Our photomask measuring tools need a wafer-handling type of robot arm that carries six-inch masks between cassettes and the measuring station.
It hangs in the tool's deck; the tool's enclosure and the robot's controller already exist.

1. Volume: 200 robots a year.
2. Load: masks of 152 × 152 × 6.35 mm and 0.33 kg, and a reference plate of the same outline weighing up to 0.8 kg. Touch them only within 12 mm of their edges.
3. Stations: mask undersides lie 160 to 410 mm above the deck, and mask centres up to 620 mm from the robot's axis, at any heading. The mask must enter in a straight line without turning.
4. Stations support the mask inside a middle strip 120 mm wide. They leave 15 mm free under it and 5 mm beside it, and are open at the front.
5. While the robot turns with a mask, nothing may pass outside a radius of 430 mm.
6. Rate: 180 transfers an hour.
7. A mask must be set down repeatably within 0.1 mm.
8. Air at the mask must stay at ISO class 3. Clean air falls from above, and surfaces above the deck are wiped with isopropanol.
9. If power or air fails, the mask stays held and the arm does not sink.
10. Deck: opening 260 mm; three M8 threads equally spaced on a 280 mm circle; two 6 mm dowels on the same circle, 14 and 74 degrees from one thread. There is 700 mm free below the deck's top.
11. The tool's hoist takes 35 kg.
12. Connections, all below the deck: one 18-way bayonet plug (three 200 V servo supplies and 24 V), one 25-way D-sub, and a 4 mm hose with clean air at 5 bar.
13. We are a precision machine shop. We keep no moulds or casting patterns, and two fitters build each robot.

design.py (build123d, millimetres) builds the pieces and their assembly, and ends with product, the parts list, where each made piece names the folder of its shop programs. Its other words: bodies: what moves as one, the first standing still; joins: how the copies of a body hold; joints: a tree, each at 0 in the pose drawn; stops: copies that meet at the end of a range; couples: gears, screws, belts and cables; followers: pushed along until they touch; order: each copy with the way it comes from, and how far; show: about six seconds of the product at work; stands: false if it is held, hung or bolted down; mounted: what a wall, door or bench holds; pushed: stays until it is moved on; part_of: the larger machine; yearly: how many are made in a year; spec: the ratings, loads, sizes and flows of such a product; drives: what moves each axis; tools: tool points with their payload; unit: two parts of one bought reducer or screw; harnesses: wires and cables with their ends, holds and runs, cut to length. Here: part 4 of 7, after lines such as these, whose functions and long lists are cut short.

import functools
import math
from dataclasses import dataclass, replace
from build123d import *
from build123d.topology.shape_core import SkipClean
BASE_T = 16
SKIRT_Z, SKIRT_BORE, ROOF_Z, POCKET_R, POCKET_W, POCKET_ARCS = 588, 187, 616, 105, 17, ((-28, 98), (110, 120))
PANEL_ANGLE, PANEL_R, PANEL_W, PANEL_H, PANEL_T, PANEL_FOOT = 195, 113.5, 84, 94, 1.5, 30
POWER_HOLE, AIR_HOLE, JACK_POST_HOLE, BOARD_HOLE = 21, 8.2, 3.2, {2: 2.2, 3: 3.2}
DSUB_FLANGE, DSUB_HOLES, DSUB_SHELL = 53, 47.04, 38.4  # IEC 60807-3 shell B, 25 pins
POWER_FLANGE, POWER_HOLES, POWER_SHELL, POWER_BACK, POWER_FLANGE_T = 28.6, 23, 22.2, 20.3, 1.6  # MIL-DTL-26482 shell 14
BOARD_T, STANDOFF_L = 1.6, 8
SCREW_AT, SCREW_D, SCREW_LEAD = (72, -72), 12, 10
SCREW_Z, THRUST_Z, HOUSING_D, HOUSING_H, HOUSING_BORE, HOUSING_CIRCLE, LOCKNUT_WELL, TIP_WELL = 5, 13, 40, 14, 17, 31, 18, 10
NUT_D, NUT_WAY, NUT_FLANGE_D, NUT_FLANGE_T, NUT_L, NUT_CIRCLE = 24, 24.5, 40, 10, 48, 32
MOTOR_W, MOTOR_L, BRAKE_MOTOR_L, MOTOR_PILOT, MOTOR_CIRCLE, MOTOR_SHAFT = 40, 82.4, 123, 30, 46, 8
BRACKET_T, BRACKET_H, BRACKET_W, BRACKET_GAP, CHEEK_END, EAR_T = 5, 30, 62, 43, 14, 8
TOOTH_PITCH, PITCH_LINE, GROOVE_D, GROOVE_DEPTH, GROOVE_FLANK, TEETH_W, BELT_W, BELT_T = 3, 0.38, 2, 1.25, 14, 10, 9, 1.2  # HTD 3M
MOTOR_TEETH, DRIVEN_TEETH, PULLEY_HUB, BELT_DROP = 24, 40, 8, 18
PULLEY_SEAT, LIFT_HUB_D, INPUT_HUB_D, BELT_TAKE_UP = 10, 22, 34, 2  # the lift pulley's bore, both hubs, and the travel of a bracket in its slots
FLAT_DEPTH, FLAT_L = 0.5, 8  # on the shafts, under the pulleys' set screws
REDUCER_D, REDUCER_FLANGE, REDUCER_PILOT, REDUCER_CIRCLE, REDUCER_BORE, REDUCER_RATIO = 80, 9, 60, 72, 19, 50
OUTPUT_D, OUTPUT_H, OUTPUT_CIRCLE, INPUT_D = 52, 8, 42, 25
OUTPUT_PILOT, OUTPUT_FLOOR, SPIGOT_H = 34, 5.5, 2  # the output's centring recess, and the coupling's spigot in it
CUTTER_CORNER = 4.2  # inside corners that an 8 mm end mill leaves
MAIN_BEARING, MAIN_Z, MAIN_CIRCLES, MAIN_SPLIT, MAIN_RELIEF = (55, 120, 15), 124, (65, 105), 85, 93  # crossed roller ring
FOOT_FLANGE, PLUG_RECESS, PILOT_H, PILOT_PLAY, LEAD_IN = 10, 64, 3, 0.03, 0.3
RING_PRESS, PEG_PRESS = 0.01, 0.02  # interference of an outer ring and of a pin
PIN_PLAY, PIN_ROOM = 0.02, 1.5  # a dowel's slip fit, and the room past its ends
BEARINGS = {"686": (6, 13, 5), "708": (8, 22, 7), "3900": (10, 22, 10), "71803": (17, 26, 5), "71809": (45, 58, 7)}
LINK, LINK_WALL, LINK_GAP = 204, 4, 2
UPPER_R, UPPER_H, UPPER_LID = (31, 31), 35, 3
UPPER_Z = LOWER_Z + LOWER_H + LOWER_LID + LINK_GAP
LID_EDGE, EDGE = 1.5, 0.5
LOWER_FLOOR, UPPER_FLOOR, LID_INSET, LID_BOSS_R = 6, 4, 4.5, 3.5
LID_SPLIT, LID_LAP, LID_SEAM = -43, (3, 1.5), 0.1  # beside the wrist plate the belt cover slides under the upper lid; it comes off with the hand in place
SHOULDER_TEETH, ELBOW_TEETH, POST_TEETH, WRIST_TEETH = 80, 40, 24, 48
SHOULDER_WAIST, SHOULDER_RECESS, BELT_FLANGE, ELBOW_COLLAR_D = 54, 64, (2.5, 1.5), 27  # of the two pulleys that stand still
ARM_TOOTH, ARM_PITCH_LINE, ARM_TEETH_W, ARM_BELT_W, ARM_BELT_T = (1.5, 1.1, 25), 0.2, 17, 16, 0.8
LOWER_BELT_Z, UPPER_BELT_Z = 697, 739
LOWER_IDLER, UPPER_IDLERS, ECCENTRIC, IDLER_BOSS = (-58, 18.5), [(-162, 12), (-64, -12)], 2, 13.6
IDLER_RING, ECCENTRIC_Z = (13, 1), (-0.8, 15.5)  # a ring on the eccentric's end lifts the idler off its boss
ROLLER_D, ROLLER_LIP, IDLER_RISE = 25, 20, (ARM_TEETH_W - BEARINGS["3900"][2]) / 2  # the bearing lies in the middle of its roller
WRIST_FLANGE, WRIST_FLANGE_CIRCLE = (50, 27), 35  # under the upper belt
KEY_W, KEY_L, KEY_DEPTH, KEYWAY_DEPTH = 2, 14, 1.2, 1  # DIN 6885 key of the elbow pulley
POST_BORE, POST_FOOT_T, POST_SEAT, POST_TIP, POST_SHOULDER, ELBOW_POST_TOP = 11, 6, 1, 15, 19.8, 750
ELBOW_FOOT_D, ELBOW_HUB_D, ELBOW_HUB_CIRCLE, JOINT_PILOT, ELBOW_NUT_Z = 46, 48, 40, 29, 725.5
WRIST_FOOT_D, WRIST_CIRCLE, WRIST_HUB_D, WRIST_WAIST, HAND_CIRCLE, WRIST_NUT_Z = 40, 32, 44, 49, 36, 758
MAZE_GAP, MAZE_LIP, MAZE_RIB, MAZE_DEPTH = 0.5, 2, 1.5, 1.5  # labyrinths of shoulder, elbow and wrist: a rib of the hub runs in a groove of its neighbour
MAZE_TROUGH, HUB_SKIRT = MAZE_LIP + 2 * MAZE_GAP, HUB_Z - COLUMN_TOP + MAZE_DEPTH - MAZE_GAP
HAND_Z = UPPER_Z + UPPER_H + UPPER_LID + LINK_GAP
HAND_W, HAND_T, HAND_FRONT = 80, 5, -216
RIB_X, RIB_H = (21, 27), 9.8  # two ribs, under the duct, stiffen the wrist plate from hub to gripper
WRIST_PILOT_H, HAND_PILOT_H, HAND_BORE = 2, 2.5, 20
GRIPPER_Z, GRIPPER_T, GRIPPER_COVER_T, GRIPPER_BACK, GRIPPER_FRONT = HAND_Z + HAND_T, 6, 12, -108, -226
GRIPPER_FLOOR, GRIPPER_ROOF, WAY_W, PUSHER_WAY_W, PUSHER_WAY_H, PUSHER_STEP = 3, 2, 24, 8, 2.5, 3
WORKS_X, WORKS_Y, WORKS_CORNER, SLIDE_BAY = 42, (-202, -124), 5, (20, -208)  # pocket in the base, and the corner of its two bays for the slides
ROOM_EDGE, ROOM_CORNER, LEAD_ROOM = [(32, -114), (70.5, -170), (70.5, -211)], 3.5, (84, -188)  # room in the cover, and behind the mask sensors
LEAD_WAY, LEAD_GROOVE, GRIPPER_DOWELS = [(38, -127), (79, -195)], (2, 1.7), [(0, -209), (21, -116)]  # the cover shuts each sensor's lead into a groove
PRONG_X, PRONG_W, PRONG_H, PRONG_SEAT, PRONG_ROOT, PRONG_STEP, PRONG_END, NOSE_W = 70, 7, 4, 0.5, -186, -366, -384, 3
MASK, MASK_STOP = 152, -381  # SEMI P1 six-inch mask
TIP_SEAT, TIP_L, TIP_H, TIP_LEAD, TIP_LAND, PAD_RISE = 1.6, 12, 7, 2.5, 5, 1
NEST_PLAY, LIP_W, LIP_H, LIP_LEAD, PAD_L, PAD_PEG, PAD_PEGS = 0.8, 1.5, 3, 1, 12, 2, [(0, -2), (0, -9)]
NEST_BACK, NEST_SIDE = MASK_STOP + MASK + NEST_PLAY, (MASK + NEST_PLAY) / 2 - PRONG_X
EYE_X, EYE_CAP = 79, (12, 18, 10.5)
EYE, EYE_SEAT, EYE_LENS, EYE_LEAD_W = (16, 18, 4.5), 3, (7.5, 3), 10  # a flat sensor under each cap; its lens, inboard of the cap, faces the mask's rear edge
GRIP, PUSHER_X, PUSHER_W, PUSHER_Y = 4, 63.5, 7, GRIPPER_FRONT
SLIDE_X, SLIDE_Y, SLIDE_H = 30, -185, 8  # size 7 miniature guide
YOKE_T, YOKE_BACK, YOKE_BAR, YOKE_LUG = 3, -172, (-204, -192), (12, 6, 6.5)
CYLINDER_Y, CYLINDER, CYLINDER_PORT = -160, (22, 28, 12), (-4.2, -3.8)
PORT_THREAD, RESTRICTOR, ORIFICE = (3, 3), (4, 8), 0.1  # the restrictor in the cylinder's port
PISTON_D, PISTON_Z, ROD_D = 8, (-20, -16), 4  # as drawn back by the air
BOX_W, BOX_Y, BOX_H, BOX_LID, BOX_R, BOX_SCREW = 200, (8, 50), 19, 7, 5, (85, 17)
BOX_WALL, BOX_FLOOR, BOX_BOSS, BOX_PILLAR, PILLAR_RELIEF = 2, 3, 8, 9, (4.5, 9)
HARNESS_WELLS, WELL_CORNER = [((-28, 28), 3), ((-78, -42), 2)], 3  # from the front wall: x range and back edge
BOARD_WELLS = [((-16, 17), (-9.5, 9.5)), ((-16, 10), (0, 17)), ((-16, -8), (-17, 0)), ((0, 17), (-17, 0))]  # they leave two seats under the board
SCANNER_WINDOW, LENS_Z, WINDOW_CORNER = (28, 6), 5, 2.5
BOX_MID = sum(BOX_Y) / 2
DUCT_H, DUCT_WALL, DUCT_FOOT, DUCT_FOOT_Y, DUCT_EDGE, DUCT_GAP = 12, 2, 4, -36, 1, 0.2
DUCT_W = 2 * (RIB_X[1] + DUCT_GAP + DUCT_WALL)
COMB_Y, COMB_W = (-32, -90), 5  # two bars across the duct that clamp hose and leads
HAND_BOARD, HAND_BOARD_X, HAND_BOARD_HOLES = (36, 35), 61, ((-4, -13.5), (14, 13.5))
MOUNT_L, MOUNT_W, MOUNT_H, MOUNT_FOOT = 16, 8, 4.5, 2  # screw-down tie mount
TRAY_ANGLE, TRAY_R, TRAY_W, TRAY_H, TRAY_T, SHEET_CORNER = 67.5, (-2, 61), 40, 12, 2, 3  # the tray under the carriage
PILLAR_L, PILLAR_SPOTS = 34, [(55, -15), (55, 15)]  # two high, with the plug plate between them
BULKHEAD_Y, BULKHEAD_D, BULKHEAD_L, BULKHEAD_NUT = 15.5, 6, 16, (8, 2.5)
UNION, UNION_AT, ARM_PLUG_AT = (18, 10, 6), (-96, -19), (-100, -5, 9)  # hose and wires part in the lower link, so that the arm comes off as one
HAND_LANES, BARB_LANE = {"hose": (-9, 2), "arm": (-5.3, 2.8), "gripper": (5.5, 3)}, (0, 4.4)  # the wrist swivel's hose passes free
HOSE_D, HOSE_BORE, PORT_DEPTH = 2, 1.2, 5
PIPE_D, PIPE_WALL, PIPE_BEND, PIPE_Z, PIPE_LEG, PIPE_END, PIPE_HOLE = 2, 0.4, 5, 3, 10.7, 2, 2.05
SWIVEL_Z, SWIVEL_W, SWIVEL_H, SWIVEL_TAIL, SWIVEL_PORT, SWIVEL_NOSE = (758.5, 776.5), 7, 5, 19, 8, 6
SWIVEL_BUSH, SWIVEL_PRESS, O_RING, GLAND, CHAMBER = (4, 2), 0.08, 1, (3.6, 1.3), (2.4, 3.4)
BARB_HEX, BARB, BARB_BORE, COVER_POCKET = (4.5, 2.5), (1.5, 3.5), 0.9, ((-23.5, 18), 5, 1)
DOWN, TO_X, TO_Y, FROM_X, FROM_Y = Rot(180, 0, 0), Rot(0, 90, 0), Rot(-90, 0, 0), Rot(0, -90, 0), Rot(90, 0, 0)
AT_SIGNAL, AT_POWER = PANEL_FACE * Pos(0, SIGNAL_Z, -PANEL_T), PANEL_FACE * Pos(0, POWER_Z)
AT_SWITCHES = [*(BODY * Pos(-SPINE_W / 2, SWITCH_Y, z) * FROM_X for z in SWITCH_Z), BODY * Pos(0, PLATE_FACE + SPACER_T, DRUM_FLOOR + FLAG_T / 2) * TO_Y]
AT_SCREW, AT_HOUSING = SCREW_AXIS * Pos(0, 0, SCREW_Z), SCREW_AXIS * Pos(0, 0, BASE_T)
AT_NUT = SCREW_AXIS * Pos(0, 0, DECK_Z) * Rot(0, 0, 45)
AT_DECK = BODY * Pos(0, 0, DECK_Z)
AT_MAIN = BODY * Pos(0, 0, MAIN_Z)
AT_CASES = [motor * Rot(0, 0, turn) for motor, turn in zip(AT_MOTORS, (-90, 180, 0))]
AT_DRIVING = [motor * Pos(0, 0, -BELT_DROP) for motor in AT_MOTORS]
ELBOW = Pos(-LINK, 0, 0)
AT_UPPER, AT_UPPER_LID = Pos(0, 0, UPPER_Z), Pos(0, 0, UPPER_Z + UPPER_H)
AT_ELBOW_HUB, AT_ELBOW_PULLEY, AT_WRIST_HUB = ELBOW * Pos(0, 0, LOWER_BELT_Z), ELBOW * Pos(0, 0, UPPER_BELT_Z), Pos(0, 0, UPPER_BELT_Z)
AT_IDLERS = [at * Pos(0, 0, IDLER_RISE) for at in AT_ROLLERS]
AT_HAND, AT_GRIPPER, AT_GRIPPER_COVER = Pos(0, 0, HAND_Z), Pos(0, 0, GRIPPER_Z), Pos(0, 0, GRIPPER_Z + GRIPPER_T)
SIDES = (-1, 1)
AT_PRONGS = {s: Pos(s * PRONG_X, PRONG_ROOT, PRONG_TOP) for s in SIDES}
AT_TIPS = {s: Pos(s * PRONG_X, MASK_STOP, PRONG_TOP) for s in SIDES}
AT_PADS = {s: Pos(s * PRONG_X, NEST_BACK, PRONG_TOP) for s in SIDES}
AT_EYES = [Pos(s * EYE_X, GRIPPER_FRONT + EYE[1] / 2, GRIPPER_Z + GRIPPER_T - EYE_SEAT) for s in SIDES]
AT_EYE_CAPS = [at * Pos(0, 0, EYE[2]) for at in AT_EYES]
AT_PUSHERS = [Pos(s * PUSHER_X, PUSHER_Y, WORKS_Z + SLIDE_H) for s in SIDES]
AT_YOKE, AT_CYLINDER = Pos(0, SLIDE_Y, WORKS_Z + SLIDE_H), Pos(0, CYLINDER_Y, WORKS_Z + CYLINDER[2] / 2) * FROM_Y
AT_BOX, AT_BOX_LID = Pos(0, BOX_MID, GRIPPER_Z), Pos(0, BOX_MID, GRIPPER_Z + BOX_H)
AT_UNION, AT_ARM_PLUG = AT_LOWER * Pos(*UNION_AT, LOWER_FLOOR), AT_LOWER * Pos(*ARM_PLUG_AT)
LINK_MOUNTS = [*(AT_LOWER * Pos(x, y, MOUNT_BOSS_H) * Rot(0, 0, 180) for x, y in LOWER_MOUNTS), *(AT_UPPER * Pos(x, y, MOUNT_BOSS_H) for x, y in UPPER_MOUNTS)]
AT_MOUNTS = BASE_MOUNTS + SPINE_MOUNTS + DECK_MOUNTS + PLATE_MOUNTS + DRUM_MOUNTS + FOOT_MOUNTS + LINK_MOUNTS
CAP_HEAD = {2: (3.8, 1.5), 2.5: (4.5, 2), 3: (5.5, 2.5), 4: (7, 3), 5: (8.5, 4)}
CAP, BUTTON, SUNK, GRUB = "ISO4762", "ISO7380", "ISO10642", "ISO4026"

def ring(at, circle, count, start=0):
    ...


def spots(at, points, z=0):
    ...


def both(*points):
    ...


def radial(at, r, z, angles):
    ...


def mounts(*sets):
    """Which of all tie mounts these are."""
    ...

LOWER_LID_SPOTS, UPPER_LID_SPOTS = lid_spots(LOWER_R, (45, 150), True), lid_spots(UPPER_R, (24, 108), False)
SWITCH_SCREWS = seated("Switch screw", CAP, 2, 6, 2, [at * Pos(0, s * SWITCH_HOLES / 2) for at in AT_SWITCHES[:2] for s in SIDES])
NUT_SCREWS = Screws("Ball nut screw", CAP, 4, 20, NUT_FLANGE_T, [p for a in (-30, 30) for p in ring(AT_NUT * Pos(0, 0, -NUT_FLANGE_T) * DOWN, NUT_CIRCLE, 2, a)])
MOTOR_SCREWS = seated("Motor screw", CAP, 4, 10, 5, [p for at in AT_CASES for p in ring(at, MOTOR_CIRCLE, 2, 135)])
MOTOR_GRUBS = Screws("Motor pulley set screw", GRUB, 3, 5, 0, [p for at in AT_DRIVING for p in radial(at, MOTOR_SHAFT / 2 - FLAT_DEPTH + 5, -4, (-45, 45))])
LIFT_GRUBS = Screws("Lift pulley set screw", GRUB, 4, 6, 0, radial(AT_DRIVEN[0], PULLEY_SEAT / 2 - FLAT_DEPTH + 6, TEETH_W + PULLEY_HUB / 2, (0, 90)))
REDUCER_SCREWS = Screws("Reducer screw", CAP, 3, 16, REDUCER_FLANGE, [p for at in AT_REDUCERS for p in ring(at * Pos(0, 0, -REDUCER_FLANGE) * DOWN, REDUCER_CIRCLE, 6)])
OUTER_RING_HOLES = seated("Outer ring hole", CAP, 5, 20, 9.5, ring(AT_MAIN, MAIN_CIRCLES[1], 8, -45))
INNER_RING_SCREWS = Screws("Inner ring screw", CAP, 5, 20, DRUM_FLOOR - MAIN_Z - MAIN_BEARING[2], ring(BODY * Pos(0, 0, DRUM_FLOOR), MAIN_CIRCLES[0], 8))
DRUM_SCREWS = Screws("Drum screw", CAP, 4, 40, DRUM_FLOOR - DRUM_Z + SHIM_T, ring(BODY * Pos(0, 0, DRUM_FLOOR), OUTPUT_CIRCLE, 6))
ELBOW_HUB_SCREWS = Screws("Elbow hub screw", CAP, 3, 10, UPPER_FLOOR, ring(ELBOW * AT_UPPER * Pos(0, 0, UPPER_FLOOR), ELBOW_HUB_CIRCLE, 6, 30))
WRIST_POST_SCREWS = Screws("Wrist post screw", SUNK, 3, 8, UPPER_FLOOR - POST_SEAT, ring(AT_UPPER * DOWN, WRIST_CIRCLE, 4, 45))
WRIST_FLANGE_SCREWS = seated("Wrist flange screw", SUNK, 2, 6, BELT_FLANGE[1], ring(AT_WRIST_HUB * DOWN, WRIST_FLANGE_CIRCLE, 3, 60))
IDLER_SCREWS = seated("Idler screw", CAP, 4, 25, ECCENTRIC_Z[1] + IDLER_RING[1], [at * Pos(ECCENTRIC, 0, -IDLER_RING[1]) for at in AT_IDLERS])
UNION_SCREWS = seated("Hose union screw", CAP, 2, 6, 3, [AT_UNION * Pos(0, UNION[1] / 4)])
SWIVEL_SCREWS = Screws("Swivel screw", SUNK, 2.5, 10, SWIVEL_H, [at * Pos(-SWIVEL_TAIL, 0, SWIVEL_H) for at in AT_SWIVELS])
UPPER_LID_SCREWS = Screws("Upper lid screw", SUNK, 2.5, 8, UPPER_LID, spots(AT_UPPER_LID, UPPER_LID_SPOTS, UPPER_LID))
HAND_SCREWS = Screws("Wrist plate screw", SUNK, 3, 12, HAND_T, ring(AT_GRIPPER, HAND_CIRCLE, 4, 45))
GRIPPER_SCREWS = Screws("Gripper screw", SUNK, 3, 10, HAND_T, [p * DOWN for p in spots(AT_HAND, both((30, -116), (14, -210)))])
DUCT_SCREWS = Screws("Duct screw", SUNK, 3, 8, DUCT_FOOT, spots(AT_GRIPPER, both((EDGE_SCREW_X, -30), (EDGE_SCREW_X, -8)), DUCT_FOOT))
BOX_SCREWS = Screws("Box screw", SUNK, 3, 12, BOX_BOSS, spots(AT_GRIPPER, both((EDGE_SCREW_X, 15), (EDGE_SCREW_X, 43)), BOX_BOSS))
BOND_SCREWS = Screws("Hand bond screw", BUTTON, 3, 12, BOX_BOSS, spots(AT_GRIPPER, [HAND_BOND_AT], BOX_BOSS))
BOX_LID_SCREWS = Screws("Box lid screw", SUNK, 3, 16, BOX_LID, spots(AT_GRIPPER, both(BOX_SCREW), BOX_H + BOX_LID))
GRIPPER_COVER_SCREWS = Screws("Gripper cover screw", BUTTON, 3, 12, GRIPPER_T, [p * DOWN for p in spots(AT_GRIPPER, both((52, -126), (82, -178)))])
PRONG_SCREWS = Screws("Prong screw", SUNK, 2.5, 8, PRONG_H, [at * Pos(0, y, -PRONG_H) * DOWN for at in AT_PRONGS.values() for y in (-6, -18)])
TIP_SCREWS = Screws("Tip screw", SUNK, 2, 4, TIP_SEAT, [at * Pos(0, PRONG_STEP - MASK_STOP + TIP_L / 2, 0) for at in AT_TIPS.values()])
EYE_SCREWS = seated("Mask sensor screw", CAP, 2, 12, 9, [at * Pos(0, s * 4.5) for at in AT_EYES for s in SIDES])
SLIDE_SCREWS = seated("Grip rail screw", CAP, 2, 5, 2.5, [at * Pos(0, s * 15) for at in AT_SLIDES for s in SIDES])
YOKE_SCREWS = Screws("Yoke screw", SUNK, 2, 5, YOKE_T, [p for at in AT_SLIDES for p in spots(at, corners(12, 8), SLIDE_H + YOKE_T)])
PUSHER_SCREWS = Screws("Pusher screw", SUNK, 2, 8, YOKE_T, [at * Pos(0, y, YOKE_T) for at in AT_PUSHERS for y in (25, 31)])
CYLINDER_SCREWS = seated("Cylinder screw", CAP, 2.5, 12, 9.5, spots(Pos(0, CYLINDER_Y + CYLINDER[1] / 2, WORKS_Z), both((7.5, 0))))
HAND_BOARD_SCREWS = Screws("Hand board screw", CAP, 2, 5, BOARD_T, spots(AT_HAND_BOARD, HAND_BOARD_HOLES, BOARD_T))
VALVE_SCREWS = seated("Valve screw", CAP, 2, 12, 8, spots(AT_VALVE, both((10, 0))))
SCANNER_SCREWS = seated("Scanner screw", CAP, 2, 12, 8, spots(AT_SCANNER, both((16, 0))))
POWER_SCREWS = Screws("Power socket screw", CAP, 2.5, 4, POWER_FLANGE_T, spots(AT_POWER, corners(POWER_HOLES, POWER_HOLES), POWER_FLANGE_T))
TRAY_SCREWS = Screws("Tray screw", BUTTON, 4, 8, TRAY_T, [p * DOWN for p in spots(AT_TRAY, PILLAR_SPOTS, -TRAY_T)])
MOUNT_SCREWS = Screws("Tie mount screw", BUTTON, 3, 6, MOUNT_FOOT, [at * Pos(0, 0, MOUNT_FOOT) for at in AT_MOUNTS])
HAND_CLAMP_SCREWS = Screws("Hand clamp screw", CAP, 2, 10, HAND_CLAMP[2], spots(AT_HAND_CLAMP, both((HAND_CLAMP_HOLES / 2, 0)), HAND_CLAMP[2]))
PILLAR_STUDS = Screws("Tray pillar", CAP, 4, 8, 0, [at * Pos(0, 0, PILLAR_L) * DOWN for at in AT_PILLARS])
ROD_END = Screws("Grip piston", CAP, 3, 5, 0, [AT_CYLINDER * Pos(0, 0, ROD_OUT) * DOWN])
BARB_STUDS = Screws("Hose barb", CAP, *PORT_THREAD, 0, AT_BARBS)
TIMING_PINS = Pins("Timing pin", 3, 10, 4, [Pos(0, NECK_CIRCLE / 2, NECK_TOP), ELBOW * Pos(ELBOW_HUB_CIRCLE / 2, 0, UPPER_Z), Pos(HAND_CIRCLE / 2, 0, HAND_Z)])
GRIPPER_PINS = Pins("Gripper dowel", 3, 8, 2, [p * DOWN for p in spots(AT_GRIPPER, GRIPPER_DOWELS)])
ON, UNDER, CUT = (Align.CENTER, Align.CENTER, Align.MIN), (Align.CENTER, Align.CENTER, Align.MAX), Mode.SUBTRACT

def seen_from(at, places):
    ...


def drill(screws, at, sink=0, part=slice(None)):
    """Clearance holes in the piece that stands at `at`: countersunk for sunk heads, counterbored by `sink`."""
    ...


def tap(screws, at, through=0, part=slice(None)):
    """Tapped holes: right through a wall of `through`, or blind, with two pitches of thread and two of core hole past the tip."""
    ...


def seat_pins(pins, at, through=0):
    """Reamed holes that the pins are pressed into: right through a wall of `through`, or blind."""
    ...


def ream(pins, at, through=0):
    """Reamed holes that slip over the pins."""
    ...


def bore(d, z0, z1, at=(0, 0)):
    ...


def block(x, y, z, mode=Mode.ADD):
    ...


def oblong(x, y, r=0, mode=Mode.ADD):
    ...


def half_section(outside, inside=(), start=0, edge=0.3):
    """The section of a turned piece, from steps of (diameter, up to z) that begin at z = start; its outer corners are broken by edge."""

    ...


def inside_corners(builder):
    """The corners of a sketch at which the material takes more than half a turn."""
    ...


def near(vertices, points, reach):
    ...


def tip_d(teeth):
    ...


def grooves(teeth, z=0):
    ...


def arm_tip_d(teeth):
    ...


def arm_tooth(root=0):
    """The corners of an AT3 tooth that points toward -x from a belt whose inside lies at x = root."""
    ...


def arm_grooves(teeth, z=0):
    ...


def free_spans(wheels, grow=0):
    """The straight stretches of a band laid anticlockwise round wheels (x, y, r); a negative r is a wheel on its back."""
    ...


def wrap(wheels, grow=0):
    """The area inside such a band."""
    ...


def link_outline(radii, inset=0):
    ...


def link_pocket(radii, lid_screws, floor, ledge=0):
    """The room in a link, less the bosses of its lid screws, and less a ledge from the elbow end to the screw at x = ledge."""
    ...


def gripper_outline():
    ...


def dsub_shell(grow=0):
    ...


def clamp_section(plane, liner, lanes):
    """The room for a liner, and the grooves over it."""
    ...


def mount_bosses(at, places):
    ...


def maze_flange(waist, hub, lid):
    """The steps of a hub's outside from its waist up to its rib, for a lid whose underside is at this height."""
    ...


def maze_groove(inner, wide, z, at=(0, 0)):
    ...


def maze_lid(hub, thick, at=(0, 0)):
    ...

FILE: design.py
def make_wrist_hub():
    _, outer, wide = BEARINGS["71803"]
    seat, lid = HAND_Z - UPPER_BELT_Z, UPPER_Z + UPPER_H - UPPER_BELT_Z
    with BuildPart() as p:
        revolve(half_section([(arm_tip_d(WRIST_TEETH), ARM_TEETH_W), *maze_flange(WRIST_WAIST, WRIST_HUB_D, lid), (WRIST_HUB_D, seat), (JOINT_PILOT - PILOT_PLAY, seat + WRIST_PILOT_H)],
                             [(outer - RING_PRESS, wide), (outer - 3, WRIST_NUT_Z - wide - UPPER_BELT_Z), (outer - RING_PRESS, seat + WRIST_PILOT_H)]), Axis.Z)
        extrude(arm_grooves(WRIST_TEETH), ARM_TEETH_W, mode=CUT)
        maze_groove(WRIST_HUB_D, MAZE_TROUGH, lid - MAZE_GAP)
        tap(HAND_SCREWS, AT_WRIST_HUB)
        tap(WRIST_FLANGE_SCREWS, AT_WRIST_HUB)
        seat_pins(TIMING_PINS, AT_WRIST_HUB)
    return p.part


def make_wrist_flange():
    with BuildPart() as p:
        Cylinder(WRIST_FLANGE[0] / 2, BELT_FLANGE[1], align=UNDER)
        Hole(WRIST_FLANGE[1] / 2)
        drill(WRIST_FLANGE_SCREWS, AT_WRIST_HUB)
    return p.part


def make_idler_eccentric():
    inner, _, wide = BEARINGS["3900"]
    with BuildPart() as p:
        revolve(half_section([(inner, wide), (IDLER_BOSS, ECCENTRIC_Z[1])], start=ECCENTRIC_Z[0]), Axis.Z)
        for s in SIDES:  # spanner flats, 12 across
            block((-8, 8), (s * 6, s * 8), (wide, ECCENTRIC_Z[1]), CUT)
        drill(IDLER_SCREWS, AT_IDLERS[0], part=slice(1))
    return p.part


def make_idler_roller():
    _, outer, wide = BEARINGS["3900"]
    with BuildPart() as p:
        revolve(half_section([(ROLLER_D, ARM_TEETH_W)], [(outer - PEG_PRESS, IDLER_RISE + wide), (ROLLER_LIP, ARM_TEETH_W)]), Axis.Z)
    return p.part


def make_upper_link():
    with BuildPart() as p:
        extrude(link_outline(UPPER_R), UPPER_H)
        chamfer(p.edges().group_by(Axis.Z)[0], EDGE)
        extrude(link_pocket(UPPER_R, UPPER_LID_SPOTS, SWIVEL_Z[0] - UPPER_Z), UPPER_H, mode=CUT)
        extrude(link_pocket(UPPER_R, UPPER_LID_SPOTS, UPPER_FLOOR, ledge=-LINK - SWIVEL_TAIL), UPPER_H, mode=CUT)
        with Locations(*UPPER_IDLERS):
            Cylinder(IDLER_BOSS / 2, UPPER_BELT_Z + IDLER_RISE - IDLER_RING[1] - UPPER_Z, align=ON)
        mount_bosses(AT_UPPER, LINK_MOUNTS[1:])
        bore(JOINT_PILOT, 0, UPPER_FLOOR, (-LINK, 0))
        bore(WRIST_FOOT_D, UPPER_FLOOR - POST_SEAT, UPPER_FLOOR)
        drill(ELBOW_HUB_SCREWS, AT_UPPER)
        drill(WRIST_POST_SCREWS, AT_UPPER)
        ream(TIMING_PINS, AT_UPPER, through=UPPER_FLOOR)
        tap(IDLER_SCREWS, AT_UPPER, part=slice(1, 3))
        tap(UPPER_LID_SCREWS, AT_UPPER)
        tap(SWIVEL_SCREWS, AT_UPPER, part=slice(1))
        tap(MOUNT_SCREWS, AT_UPPER, part=mounts(LINK_MOUNTS[1:]))
    return p.part


def upper_lid_blank():
    with BuildPart() as p:
        extrude(link_outline(UPPER_R), UPPER_LID)
        fillet(p.edges().group_by(Axis.Z)[-1], LID_EDGE)
        drill(UPPER_LID_SCREWS, AT_UPPER_LID)
    return p.part


def make_upper_lid():
    with BuildPart() as p:
        add(upper_lid_blank())
        block((-2 * LINK, LID_SPLIT), (-LINK, LINK), (0, UPPER_LID), CUT)
        block((LID_SPLIT, LID_SPLIT + LID_LAP[0]), (-LINK, LINK), (0, LID_LAP[1]), CUT)
        maze_lid(WRIST_HUB_D, UPPER_LID)
    return p.part


def make_belt_cover():
    """It lies over both eccentrics of the upper belt."""
    end, (along, half, deep) = LID_SPLIT - LID_SEAM, COVER_POCKET
    with BuildPart() as p:
        add(upper_lid_blank())
        block((end + LID_LAP[0], LINK), (-LINK, LINK), (0, UPPER_LID), CUT)
        block((end, LINK), (-LINK, LINK), (LID_LAP[1] - LID_SEAM, UPPER_LID), CUT)
        with BuildSketch(), Locations(ELBOW):  # room for the swivel's head
            oblong(along, (-half, half), CUTTER_CORNER)
        extrude(amount=deep, mode=CUT)
    return p.part


# ---- Hand
def make_wrist_plate():
    with BuildPart() as p:
        with BuildSketch():
            oblong((-HAND_W / 2, HAND_W / 2), (HAND_FRONT, BOX_Y[1]), 1)
        extrude(amount=HAND_T)
        with BuildSketch(Plane.XY.offset(HAND_T)):
            for s in SIDES:
                oblong([s * x for x in RIB_X], (GRIPPER_BACK + DUCT_GAP, BOX_Y[0] - DUCT_GAP), 1)
        extrude(amount=RIB_H)
        with Locations((0, -SWIVEL_TAIL)):  # seat of the swivel's head
            Cylinder(SWIVEL_W / 2, SWIVEL_Z[1] - HAND_Z, align=ON)
        tap(SWIVEL_SCREWS, AT_HAND, through=SWIVEL_Z[1] - HAND_Z, part=slice(1, 2))
        bore(JOINT_PILOT, 0, HAND_PILOT_H)
        Hole(HAND_BORE / 2)
        drill(HAND_SCREWS, AT_HAND)
        drill(GRIPPER_SCREWS, AT_HAND)
        for screws in (DUCT_SCREWS, BOX_SCREWS, BOND_SCREWS):
            tap(screws, AT_HAND, through=HAND_T)
        ream(TIMING_PINS, AT_HAND, through=HAND_T)
        ream(GRIPPER_PINS, AT_HAND)
    return p.part


def eye_notches(wide):
    outer = EYE_X + EYE_CAP[0] / 2
    for s in SIDES:
        oblong((s * (outer - wide - 0.2), s * (outer + 0.2)), (PRONG_END, GRIPPER_FRONT + EYE[1] + 1), 2)

def make_gripper_base():
    with BuildPart() as p:
        extrude(gripper_outline(), GRIPPER_T)
        with BuildSketch(Plane.XY.offset(GRIPPER_FLOOR)):
            oblong((-WORKS_X, WORKS_X), WORKS_Y, WORKS_CORNER)
            oblong((-WAY_W / 2, WAY_W / 2), (CYLINDER_Y, 0))
            for s in SIDES:
                oblong((s * SLIDE_BAY[0], s * WORKS_X), (SLIDE_BAY[1], SLIDE_Y), WORKS_CORNER)
                oblong((s * PUSHER_X - PUSHER_WAY_W / 2, s * PUSHER_X + PUSHER_WAY_W / 2), (PRONG_END, YOKE_BAR[1] + PUSHER_WAY_W / 2), 3)
        extrude(amount=GRIPPER_T, mode=CUT)
        with BuildSketch():  # seats that locate the prongs
            for s in SIDES:
                oblong((s * PRONG_X - PRONG_W / 2 - PIN_PLAY, s * PRONG_X + PRONG_W / 2 + PIN_PLAY), (PRONG_END, PRONG_ROOT + 3), 3)
        extrude(amount=PRONG_SEAT, mode=CUT)
        with BuildSketch(Plane.XY.offset(GRIPPER_T)):
            eye_notches(EYE[0])
            for s in SIDES:  # room for the lead
                oblong((s * EYE_X - EYE_LEAD_W / 2, s * EYE_X + EYE_LEAD_W / 2), (GRIPPER_FRONT, LEAD_WAY[1][1] + 2), 2)
        extrude(amount=-EYE_SEAT, mode=CUT)
        with BuildSketch(Plane.XY.offset(GRIPPER_T)):
            for s in SIDES:
                add(wrap([(s * x, y, LEAD_GROOVE[0] / 2) for x, y in LEAD_WAY]))
        extrude(amount=-LEAD_GROOVE[1], mode=CUT)
        drill(GRIPPER_COVER_SCREWS, AT_GRIPPER)
        seat_pins(GRIPPER_PINS, AT_GRIPPER, through=GRIPPER_T)
        for screws in (GRIPPER_SCREWS, PRONG_SCREWS, EYE_SCREWS, SLIDE_SCREWS, CYLINDER_SCREWS):
            tap(screws, AT_GRIPPER, through=GRIPPER_T)
    return p.part


def make_gripper_cover():
    with BuildPart() as p:
        extrude(gripper_outline(), GRIPPER_COVER_T)
        chamfer(p.edges().group_by(Axis.Z)[-1], EDGE)
        with BuildSketch() as pocket:
            Polygon(*[(-x, y) for x, y in ROOM_EDGE], *ROOM_EDGE[::-1], align=None)
            fillet(pocket.vertices(), ROOM_CORNER)
            oblong((-LEAD_ROOM[0], LEAD_ROOM[0]), (GRIPPER_FRONT + EYE[1] - 1, LEAD_ROOM[1]), ROOM_CORNER)
        extrude(amount=GRIPPER_COVER_T - GRIPPER_ROOF, mode=CUT)
        with BuildSketch():
            eye_notches(EYE_CAP[0])
        extrude(amount=GRIPPER_COVER_T, mode=CUT)
        for s in SIDES:
            block((s * (PUSHER_X - PUSHER_WAY_W / 2), s * EYE_X), (PRONG_END, YOKE_BAR[1]), (0, PUSHER_WAY_H), CUT)
        block((-WAY_W / 2, WAY_W / 2), (CYLINDER_Y, 0), (0, DUCT_H - DUCT_WALL - GRIPPER_T), CUT)
        tap(GRIPPER_COVER_SCREWS, AT_GRIPPER_COVER)
    return p.part


def make_sensor_cap():
    """Clamps a mask sensor and shuts the cover's notch over it."""
    with BuildPart() as p:
        with BuildSketch():
            RectangleRounded(*EYE_CAP[:2], 1)
        extrude(amount=EYE_CAP[2])
        drill(EYE_SCREWS, AT_EYE_CAPS[0], sink=EYE_CAP[2])
    return p.part


@functools.cache
def make_right_prong():
    half, step, end = PRONG_W / 2, PRONG_STEP - PRONG_ROOT, PRONG_END - PRONG_ROOT
    with BuildPart() as p:
        with BuildSketch() as plan:
            oblong((-half, half), (step, 0))
            oblong((half - NOSE_W, half), (end, step))
            fillet(inside_corners(plan), 2)
        extrude(amount=-PRONG_H)
        block((-half, half), (end, step + TIP_L), (-TIP_SEAT, 0), CUT)
        with Locations(*seen_from(AT_PRONGS[1], spots(AT_PADS[1], PAD_PEGS))):
            Hole(PAD_PEG / 2)
        drill(PRONG_SCREWS, AT_PRONGS[1])
        tap(TIP_SCREWS, AT_PRONGS[1], through=PRONG_H)
    return p.part


def side_lip(y):
    """The section of the land under the mask's side edge, and of the lip with its lead-in beside it."""
    inner, outer = PRONG_W / 2 - NOSE_W, NEST_SIDE + LIP_W
    with BuildSketch(Plane.XZ.offset(-y)) as section:
        Polygon((inner, 0), (outer, 0), (outer, LIP_H), (NEST_SIDE + LIP_LEAD, LIP_H), (NEST_SIDE, LIP_H - LIP_LEAD), (NEST_SIDE, PAD_RISE), (inner, PAD_RISE), align=None)
    return section.sketch


@functools.cache
def make_right_tip():
    half, step, end = PRONG_W / 2, PRONG_STEP - MASK_STOP, PRONG_END - MASK_STOP
    with BuildPart() as p:
        with BuildSketch() as plan:
            oblong((-half, half), (step, step + TIP_L))
            oblong((half - NOSE_W, half), (end, step))
            fillet(inside_corners(plan), 2)
        extrude(amount=-TIP_SEAT)
        with BuildSketch(Plane.YZ.offset(half - NOSE_W)):  # a land under the mask's corner, and the post that it is pushed against
            Polygon((end, 0), (TIP_LAND + PAD_RISE, 0), (TIP_LAND, PAD_RISE), (0, PAD_RISE), (0, TIP_H - TIP_LEAD), (-TIP_LEAD * math.tan(math.radians(30)), TIP_H), (end, TIP_H), align=None)
        extrude(amount=NOSE_W)
        extrude(side_lip(TIP_LAND), TIP_LAND)
        drill(TIP_SCREWS, AT_TIPS[1])
    return p.part


@functools.cache
def make_right_pad():
    half = PRONG_W / 2
    with BuildPart() as p:
        block((-half, half), (-PAD_L, LIP_W), (0, PAD_RISE))
        extrude(side_lip(-2), PAD_L - 2)
        with BuildSketch(Plane.YZ):  # rear lip of the nest
            Polygon((0, 0), (LIP_W, 0), (LIP_W, LIP_H), (LIP_LEAD, LIP_H), (0, LIP_H - LIP_LEAD), align=None)
        extrude(amount=half)
        with Locations(*PAD_PEGS):
            Cylinder((PAD_PEG + 0.06) / 2, 3, align=UNDER)
    return p.part


def mirrored(piece):
    with BuildPart() as p:
        add(piece)
        mirror(about=Plane.YZ, mode=Mode.REPLACE)
    return p.part


def make_left_prong():
    return mirrored(make_right_prong())


def make_left_tip():
    return mirrored(make_right_tip())


def make_left_pad():
    return mirrored(make_right_pad())


def make_pusher_yoke():
    back, bar, reach = YOKE_BACK - SLIDE_Y, [y - SLIDE_Y for y in YOKE_BAR], PUSHER_X + PUSHER_W / 2
    with BuildPart() as p:
        with BuildSketch() as plan:
            oblong((-SLIDE_X - 10, SLIDE_X + 10), (bar[0], back), 3)
            oblong((-reach, reach), bar, 1)
            fillet(inside_corners(plan), 4)
        extrude(amount=YOKE_T)
        with Locations((0, back - YOKE_LUG[1] / 2)):
            Box(*YOKE_LUG, align=UNDER)
        tap(ROD_END, AT_YOKE, through=YOKE_LUG[1])
        drill(YOKE_SCREWS, AT_YOKE)
        drill(PUSHER_SCREWS, AT_YOKE)
    return p.part


def make_pusher():
    length, low = YOKE_BAR[1] - PUSHER_Y, 0.5 - SLIDE_H
    with BuildPart() as p:
        with BuildSketch(Plane.XY.offset(low)):
            oblong((-PUSHER_W / 2, PUSHER_W / 2), (0, length), 1.5)
        extrude(amount=-low)
        block((-PUSHER_W, PUSHER_W), (0, YOKE_BAR[0] - PUSHER_Y), (-PUSHER_STEP, 0), CUT)
        tap(PUSHER_SCREWS, AT_PUSHERS[0], through=SLIDE_H)
    return p.part


def make_harness_duct():
    half, back = DUCT_W / 2, BOX_Y[0] - DUCT_GAP
    with BuildPart() as p:
        block((-half, half), (GRIPPER_BACK + DUCT_GAP, back), (0, DUCT_H))
        chamfer(p.edges().filter_by(Axis.Y).group_by(Axis.Z)[-1], DUCT_EDGE)
        with BuildSketch():
            oblong((-HAND_W / 2, HAND_W / 2), (DUCT_FOOT_Y, back), 3)
        extrude(amount=DUCT_FOOT)
        with BuildSketch():
            oblong((DUCT_WALL - half, half - DUCT_WALL), (GRIPPER_BACK, BOX_Y[0]))
            with Locations(*[(0, y) for y in COMB_Y]):
                RectangleRounded(WAY_W, COMB_W, 1, mode=CUT)
        extrude(amount=DUCT_H - DUCT_WALL, mode=CUT)
        extrude(clamp_section(Plane.XZ, WAY_W, (HAND_LANES["hose"], HAND_LANES["gripper"])), -GRIPPER_BACK, mode=CUT)
        drill(DUCT_SCREWS, AT_GRIPPER)
    return p.part


def box_room():
    """The inside of the sensor box and of its lid, less the two pillars for the lid screws."""
    pillars, front = both((BOX_SCREW[0], BOX_SCREW[1] - BOX_MID)), BOX_Y[0] - BOX_MID + BOX_WALL
    with BuildSketch() as room:
        RectangleRounded(BOX_W - 2 * BOX_WALL, -2 * front, BOX_R - BOX_WALL)
        for x, y in pillars:
            oblong((x - BOX_PILLAR / 2, x + BOX_PILLAR / 2), (front - BOX_PILLAR, y + BOX_PILLAR / 2), 4, mode=CUT)
        fillet(near(room.vertices(), [(x, front) for x, _ in pillars], BOX_PILLAR / 2 + 0.1), WELL_CORNER)
    return room.sketch


def make_sensor_box():
    deep = BOX_Y[1] - BOX_Y[0]
    with BuildPart() as p:
        with BuildSketch():
            RectangleRounded(BOX_W, deep, BOX_R)
        extrude(amount=BOX_H)
        with BuildSketch(Plane.XY.offset(BOX_BOSS)):
            add(box_room())
        extrude(amount=BOX_H, mode=CUT)
        with BuildSketch(Plane.XY.offset(BOX_FLOOR)):  # wells for the harness and for the board's leads
            for x, back in HARNESS_WELLS:
                oblong(x, (BOX_WALL - deep / 2, back), WELL_CORNER)
            with Locations((HAND_BOARD_X, 0)):
                for x, y in BOARD_WELLS:
                    oblong(x, y, WELL_CORNER)
        extrude(amount=BOX_H, mode=CUT)
        with BuildSketch(Plane.XZ.offset(deep / 2)):  # harness entry
            oblong((-WAY_W / 2, WAY_W / 2), (BOX_FLOOR, DUCT_H - DUCT_WALL), WINDOW_CORNER)
        extrude(amount=-BOX_WALL, mode=CUT)
        with BuildSketch(Plane.XZ.offset(-deep / 2)), Locations((0, BOX_BOSS + LENS_Z)):
            RectangleRounded(*SCANNER_WINDOW, WINDOW_CORNER)
        extrude(amount=BOX_WALL, mode=CUT)
        tap(BOX_LID_SCREWS, AT_BOX, through=BOX_H)
        for pillar in both((BOX_SCREW[0], BOX_SCREW[1] - BOX_MID)):
            bore(PILLAR_RELIEF[0], 0, PILLAR_RELIEF[1], pillar)
        drill(BOX_SCREWS, AT_BOX)
        drill(BOND_SCREWS, AT_BOX)
        tap(HAND_CLAMP_SCREWS, AT_BOX, through=BOX_FLOOR)
        for screws in (HAND_BOARD_SCREWS, VALVE_SCREWS, SCANNER_SCREWS):
            tap(screws, AT_BOX)
    return p.part


def make_box_lid():
    with BuildPart() as p:
        with BuildSketch():
            RectangleRounded(BOX_W, BOX_Y[1] - BOX_Y[0], BOX_R)
        extrude(amount=BOX_LID)
        chamfer(p.edges().group_by(Axis.Z)[-1], EDGE)
        extrude(box_room(), BOX_LID - BOX_WALL, mode=CUT)
        drill(BOX_LID_SCREWS, AT_BOX_LID)
    return p.part


def make_hand_board():
    with BuildPart() as p:
        with BuildSketch():
            RectangleRounded(*HAND_BOARD, 2)
            with Locations(*HAND_BOARD_HOLES):
                Circle(BOARD_HOLE[HAND_BOARD_SCREWS.d] / 2, mode=CUT)
        extrude(amount=BOARD_T)
    return p.part


# ---- Bought parts
def hexagon(across, z0, z1, mode=Mode.ADD):
    with BuildSketch(Plane.XY.offset(z0)) as flats:
        RegularPolygon(across / 2, 6, major_radius=False)
    extrude(flats.sketch, z1 - z0, mode=mode)


@functools.cache
def make_screw(standard, d, length):
    r, tip = d / 2, 0.1875 * d if standard == GRUB else 0.1 * d
    shank = [(0, -length), (r - tip, -length), (r, tip - length)]
    top, key = {CAP: (d, CAP_HEAD[d][1]), BUTTON: (0.55 * d, 0.65 * d), SUNK: (0, 0.65 * d), GRUB: (0, 0.5 * d)}[standard]
    with BuildPart() as p:
        with BuildSketch(Plane.XZ):
            if standard == BUTTON:
                with BuildLine():
                    Polyline((0.42 * d, top), (0, top), *shank, (r, 0), (0.95 * d, 0), (0.95 * d, 0.08 * d))
                    RadiusArc((0.42 * d, top), (0.95 * d, 0.08 * d), 1.1 * d)
                make_face()
            else:
                head = CAP_HEAD[d][0] / 2
                rim = {CAP: [(r, 0), (head, 0), (head, 0.9 * d), (head - 0.1 * d, d)], SUNK: [(r, -0.62 * d), (1.12 * d, 0)], GRUB: [(r, 0)]}[standard]
                Polygon(*shank, *rim, (0, top), align=None)
        revolve(axis=Axis.Z)
        hexagon(key, top - 0.4 * d, top, CUT)
    return p.part


def fitted(screws):
    return [place * make_screw(screws.standard, screws.d, screws.length) for place in screws.places]


def pressed(pins):
    pin = make_round([(pins.d, pins.length)], edge=0.1 * pins.d)
    return [place * Pos(0, 0, pins.out - pins.length) * pin for place in pins.places]


def make_nut(d, across, high):
    with BuildPart() as p:
        hexagon(across, 0, high)
        Hole(d / 2)
    return p.part


def make_round(outside, inside=(), start=0, edge=0.2):
    with BuildPart() as p:
        revolve(half_section(outside, inside, start, edge), Axis.Z)
    return p.part


@functools.cache
def make_inner_ring(size):
    d, outer, wide = BEARINGS[size]
    return make_round([(d + 0.32 * (outer - d), wide)], [(d, wide)], edge=0)


@functools.cache
def make_outer_ring(size):
    d, outer, wide = BEARINGS[size]
    return make_round([(outer, wide)], [(d + 0.32 * (outer - d) + 0.4, wide)])


def make_main_inner_ring():
    d, _, wide = MAIN_BEARING
    with BuildPart() as p:
        revolve(half_section([(MAIN_SPLIT - 4, 5), (MAIN_SPLIT + 2, 10), (MAIN_SPLIT - 4, wide)], [(d, wide)]), Axis.Z)
        tap(INNER_RING_SCREWS, AT_MAIN, through=wide)
    return p.part


def make_main_outer_ring():
    _, outer, wide = MAIN_BEARING
    with BuildPart() as p:
        revolve(half_section([(outer, wide)], [(MAIN_SPLIT - 3, 4.95), (MAIN_SPLIT + 2.2, 10.05), (MAIN_SPLIT - 3, wide)]), Axis.Z)
        drill(OUTER_RING_HOLES, AT_MAIN, sink=5.5)
    return p.part


def rail_section(wide, high, play=0):
    with BuildSketch(Plane.XZ) as section:
        oblong((-wide / 2 - play, wide / 2 + play), (0, high + play))
        with Locations(*both((wide / 2, 0.72 * high))):
            Circle(0.12 * high - play, mode=CUT)
    return section.sketch


def make_rail(wide, high, length, screws, at):
    with BuildPart() as p:
        extrude(rail_section(wide, high), length / 2, both=True)
        drill(screws, at, sink=high)
    return p.part


def make_guide_block(rail, wide, low, high, length, screws, at, depth):
    with BuildPart() as p:
        block((-wide / 2, wide / 2), (-0.36 * length, 0.36 * length), (low, high))
        block((0.3 - wide / 2, wide / 2 - 0.3), (-length / 2, length / 2), (low, high - 0.4))  # end caps with wipers
        extrude(rail_section(*rail, 0.04), length, both=True, mode=CUT)
        tap(screws, at, through=depth, part=slice(4))
    return p.part


def flatted_shaft(grubs, at, outside, inside=(), start=0):
    with BuildPart() as p:
        revolve(half_section(outside, inside, start, 0.2), Axis.Z)
        with Locations(*seen_from(at, grubs.places[:2])), Locations((0, 0, -grubs.length)):
            Box(FLAT_L, FLAT_L, 2 * FLAT_DEPTH, align=ON, mode=CUT)
    return p.part


def make_ball_screw():
    steps = [(8, THRUST_Z + 2 * BEARINGS["708"][2]), (PULLEY_SEAT, BASE_T + BRACKET_H + BRACKET_T), (SCREW_D, SKIRT_Z - 4), (8, SKIRT_Z), (6, SKIRT_Z + 6)]
    return flatted_shaft(LIFT_GRUBS, AT_SCREW, [(d, z - SCREW_Z) for d, z in steps])


def make_ball_nut():
    with BuildPart() as p:
        revolve(half_section([(NUT_FLANGE_D, 0), (NUT_D, NUT_L - NUT_FLANGE_T)], [(SCREW_D + 0.1, NUT_L - NUT_FLANGE_T)], start=-NUT_FLANGE_T), Axis.Z)
        for s in SIDES:
            block((-20, 20), (s * 15, s * 21), (-NUT_FLANGE_T, 0), CUT)
        drill(NUT_SCREWS, AT_NUT)
    return p.part


def make_motor_case(length):
    encoder = length - 22
    with BuildPart() as p:
        with BuildSketch():
            RectangleRounded(MOTOR_W, MOTOR_W, 4)
        extrude(amount=encoder)
        with BuildSketch(Plane.XY.offset(encoder)):
            RectangleRounded(MOTOR_W - 1, MOTOR_W - 1, 8)
        extrude(amount=length - encoder)
        Cylinder(MOTOR_PILOT / 2 - 0.01, 2.5, align=UNDER)
        for z in (encoder - 13, encoder + 5):  # sockets for power and encoder
            block((1, 13), (MOTOR_W / 2 - 2, MOTOR_W / 2 + 5), (z, z + 11))
        with Locations((0, 0, MOTOR_SCREWS.grip)), PolarLocations(MOTOR_CIRCLE / 2 + 4, 2, 135):
            Box(16, 20, length, align=ON, mode=CUT)
        bore(MOTOR_SHAFT + 0.1, -3, 45)
        drill(MOTOR_SCREWS, AT_CASES[0], part=slice(2))
    return p.part


def make_motor_pulley():
    with BuildPart() as p:
        revolve(half_section([(17, -1), (27, 0), (tip_d(MOTOR_TEETH), TEETH_W), (27, TEETH_W + 1)], [(MOTOR_SHAFT, TEETH_W + 1)], start=-7), Axis.Z)
        extrude(grooves(MOTOR_TEETH), TEETH_W, mode=CUT)
        tap(MOTOR_GRUBS, AT_DRIVING[0], through=MOTOR_GRUBS.length + 1, part=slice(2))
    return p.part


def timing_belt(circles, tooth, back, wide, lane):
    """A belt round wheels (x, y, r), in the middle of its lane."""
    teeth = [Pos(a + (b - a).normalized() * k * TOOTH_PITCH) * Rot(0, 0, math.degrees(math.atan2(a.X - b.X, b.Y - a.Y))) for a, b in free_spans(circles) for k in range(1, round((b - a).length / TOOTH_PITCH))]
    with BuildPart() as p:
        with BuildSketch(Plane.XY.offset((lane - wide) / 2)):
            add(wrap(circles, back))
            add(wrap(circles), mode=CUT)
            with Locations(*[at for at in teeth if all((at.position - (x, y)).length > r + GROOVE_DEPTH for x, y, r in circles)]):  # no teeth where it lies in a pulley
                add(tooth)
        extrude(amount=wide)
    return p.part


def make_motor_belt(centres):
    with BuildSketch() as tooth:
        Circle(GROOVE_D / 2)
    return timing_belt([(0, 0, tip_d(DRIVEN_TEETH) / 2), (centres, 0, tip_d(MOTOR_TEETH) / 2)], tooth.sketch, BELT_T, BELT_W, TEETH_W)


def make_arm_belt(*wheels):
    """On its pulleys (x, y, teeth) and idlers (x, y)."""
    with BuildSketch() as tooth:
        Polygon(*arm_tooth(), align=None)
    return timing_belt([(w[0], w[1], arm_tip_d(w[2]) / 2 if len(w) > 2 else -ROLLER_D / 2 - ARM_BELT_T) for w in wheels], tooth.sketch, ARM_BELT_T, ARM_BELT_W, ARM_TEETH_W)


def make_reducer_case():
    with BuildPart() as p:
        revolve(half_section([(64, -REDUCER_FLANGE), (REDUCER_D, 0), (REDUCER_PILOT - 0.02, 3)], [(INPUT_D + 0.1, -6), (OUTPUT_D + 0.2, 3)], start=-28), Axis.Z)
        drill(REDUCER_SCREWS, AT_DECK, part=slice(6))
    return p.part


def make_reducer_output():
    with BuildPart() as p:
        revolve(half_section([(OUTPUT_D, OUTPUT_H)], [(INPUT_D + 0.1, 0), (REDUCER_BORE, OUTPUT_FLOOR), (OUTPUT_PILOT, OUTPUT_H)], start=-5.95), Axis.Z)
        tap(DRUM_SCREWS, AT_DECK, through=OUTPUT_H)
    return p.part


def make_optical_switch():
    with BuildPart() as p:
        with BuildSketch():
            SlotOverall(24, 6, rotation=90)
        extrude(amount=2)
        block((-3, 3), (-6.7, 6.7), (0, 12))
        block((-3, 3), (-3, 3), (4, 12), CUT)
        drill(SWITCH_SCREWS, AT_SWITCHES[0], part=slice(2))
    return p.part


def make_signal_socket():
    with BuildPart() as p:
        with BuildSketch():
            RectangleRounded(DSUB_FLANGE, 12.5, 1)
            with GridLocations(DSUB_HOLES, 0, 2, 1):
                Circle(1.5, mode=CUT)
        extrude(amount=PANEL_T - STANDOFF_L)
        extrude(dsub_shell(0.5), 6)
        extrude(dsub_shell(), 6, mode=CUT)
        for count, y in ((13, 1.42), (12, -1.42)):
            with Locations((0, y)), GridLocations(2.77, 0, count, 1):
                Cylinder(0.5, 5, align=ON)
    return p.part


POWER_PINS = dict(zip("ABCDEFGHJKLMNPRSTU", [*ring(Pos(), 13, 11, 90), *ring(Pos(), 6.6, 6, 90), Pos()]))  # insert 14-18


def make_power_socket():
    with BuildPart() as p:
        with BuildSketch():
            RectangleRounded(POWER_FLANGE, POWER_FLANGE, 2.5)
        extrude(amount=POWER_FLANGE_T)
        revolve(half_section([(POWER_BACK, 0), (POWER_SHELL, 12.7)], start=-8), Axis.Z)
        with Locations(*radial(Pos(), POWER_SHELL / 2, 10, (90, 210, 330))):  # bayonet pins
            Cylinder(1, 2.4)
        bore(POWER_SHELL - 3, 4, 12.7)
        with Locations(*POWER_PINS.values()):
            Cylinder(0.5, 10, align=ON)
        drill(POWER_SCREWS, AT_POWER)
    return p.part


def make_jack_post():
    with BuildPart() as p:
        hexagon(4.75, 0, 4.5)
        Cylinder(1.5, 6, align=UNDER)
        bore(2.8, 0.8, 4.5)
    return p.part


def make_tie_mount():
    half, end = MOUNT_W / 2, MOUNT_L - MOUNT_W / 2
    with BuildPart() as p:
        with BuildSketch():
            oblong((-half, end), (-half, half), 2)
        extrude(amount=MOUNT_FOOT)
        block((half, end), (-2, 2), (0, MOUNT_H))
        block((half + 2.4, end - 2.4), (-half, half), (0.8, MOUNT_H - 1.5), CUT)  # tunnel for the tie
        drill(MOUNT_SCREWS, AT_MOUNTS[0], part=slice(1))
    return p.part


def make_tray_pillar():
    with BuildPart() as p:
        hexagon(7, 0, PILLAR_L)
        Cylinder(PILLAR_STUDS.d / 2, PILLAR_L + PILLAR_STUDS.length, align=ON)
        bore(TRAY_SCREWS.d, 0, 10)
    return p.part


def make_elbow_key():
    with BuildPart() as p:
        with BuildSketch():
            SlotOverall(KEY_L, KEY_W)
        extrude(amount=KEY_W)
    return p.part


UNION_PORTS = [Pos(s * UNION[0] / 2, -UNION[1] / 4, UNION[2] / 2) * Rot(0, s * 90, 0) for s in SIDES]


def make_hose_union():
    return make_unit(UNION, UNION_SCREWS, AT_UNION, [*((at, HOSE_D, PORT_DEPTH) for at in UNION_PORTS), (UNION_PORTS[0], HOSE_BORE, UNION[0])])


def make_grip_restrictor():
    """The air leaves through its orifice at the speed of sound, 1.3 cm3/s, so the spring closes the grip at 35 mm/s."""
    (d, long), stub = RESTRICTOR, PORT_THREAD[1]
    return make_round([(PORT_THREAD[0], 0), (d, long)], [(HOSE_BORE, 1), (ORIFICE, 1.3), (HOSE_BORE, long - PORT_DEPTH), (HOSE_D, long)], start=-stub, edge=0)


def make_air_union():
    with BuildPart() as p:
        revolve(half_section([(8, 0), (8.5, 8)], [(HOSE_D, -8), (HOSE_BORE, 0), (4, 8)], start=-16), Axis.Z)
        add(make_nut(8, 10, 4))
    return p.part


def make_bulkhead_union():
    half, (across, high) = BULKHEAD_L / 2, BULKHEAD_NUT
    with BuildPart() as p:
        revolve(half_section([(BULKHEAD_D, half)], [(HOSE_D, PORT_DEPTH - half), (HOSE_BORE, half - PORT_DEPTH), (HOSE_D, half)], start=-half), Axis.Z)
        add(Pos(0, 0, TRAY_T) * make_nut(BULKHEAD_D, across, high))
    return p.part


def make_hose_barb():
    (across, high), (d, long) = BARB_HEX, BARB
    with BuildPart() as p:
        revolve(half_section([(BARB_STUDS.d, 0), (d, high + long)], start=-BARB_STUDS.length, edge=0.15), Axis.Z)
        hexagon(across, 0, high)
        Hole(BARB_BORE / 2)
    return p.part


def make_swivel_seal():
    with BuildPart() as p:
        Torus((PIPE_D + O_RING) / 2, O_RING / 2)
    return p.part


def make_grip_cylinder():
    """Air passes beside the bore to the rod side; the spring's room behind the piston is vented."""
    (wide, long, high), (back, front) = CYLINDER, PISTON_Z
    gallery = front + GRIP + HOSE_BORE
    with BuildPart() as p:
        Box(wide, high, long, align=UNDER)
        bore(PISTON_D, back, front + GRIP)
        bore(PISTON_D - 2, 1.5 - long, gallery + HOSE_BORE)
        bore(ROD_D + 0.1, front, 0)
        bore(HOSE_BORE, -long, back)
        bore(PORT_THREAD[0], -long, PORT_THREAD[1] + 1 - long, CYLINDER_PORT)
        bore(HOSE_BORE, -long, gallery + HOSE_BORE, CYLINDER_PORT)
        with Locations(Plane((0, 0, gallery), z_dir=(*CYLINDER_PORT, 0))):
            Cylinder(0.6 * HOSE_BORE, math.hypot(*CYLINDER_PORT), align=ON, mode=CUT)
        drill(CYLINDER_SCREWS, AT_CYLINDER, sink=3)
    return p.part


def make_unit(size, screws, at, ports=()):
    """A sensor or valve in a small case; ports are its lenses or air ports (place, diameter, depth)."""
    with BuildPart() as p:
        Box(*size, align=ON)
        fillet(p.edges().filter_by(Axis.Z), 1)
        drill(screws, at, sink=size[2])
        for place, d, depth in ports:
            with Locations(place):
                Cylinder(d / 2, depth, align=UNDER, mode=CUT)
    return p.part


def make_mask_sensor():
    """Alike on both faces: it is turned over for the other side."""
    with BuildPart() as p:
        with BuildSketch():
            oblong((-EYE_CAP[0] / 2, EYE[0] - EYE_CAP[0] / 2), (-EYE[1] / 2, EYE[1] / 2), 0.5)
        extrude(amount=EYE[2])
        with Locations(Pos(EYE_LENS[0], -EYE[1] / 2, EYE[2] / 2) * FROM_Y):
            Cylinder(EYE_LENS[1] / 2, 0.4, align=UNDER, mode=CUT)
        drill(EYE_SCREWS, AT_EYES[0])
    return p.part
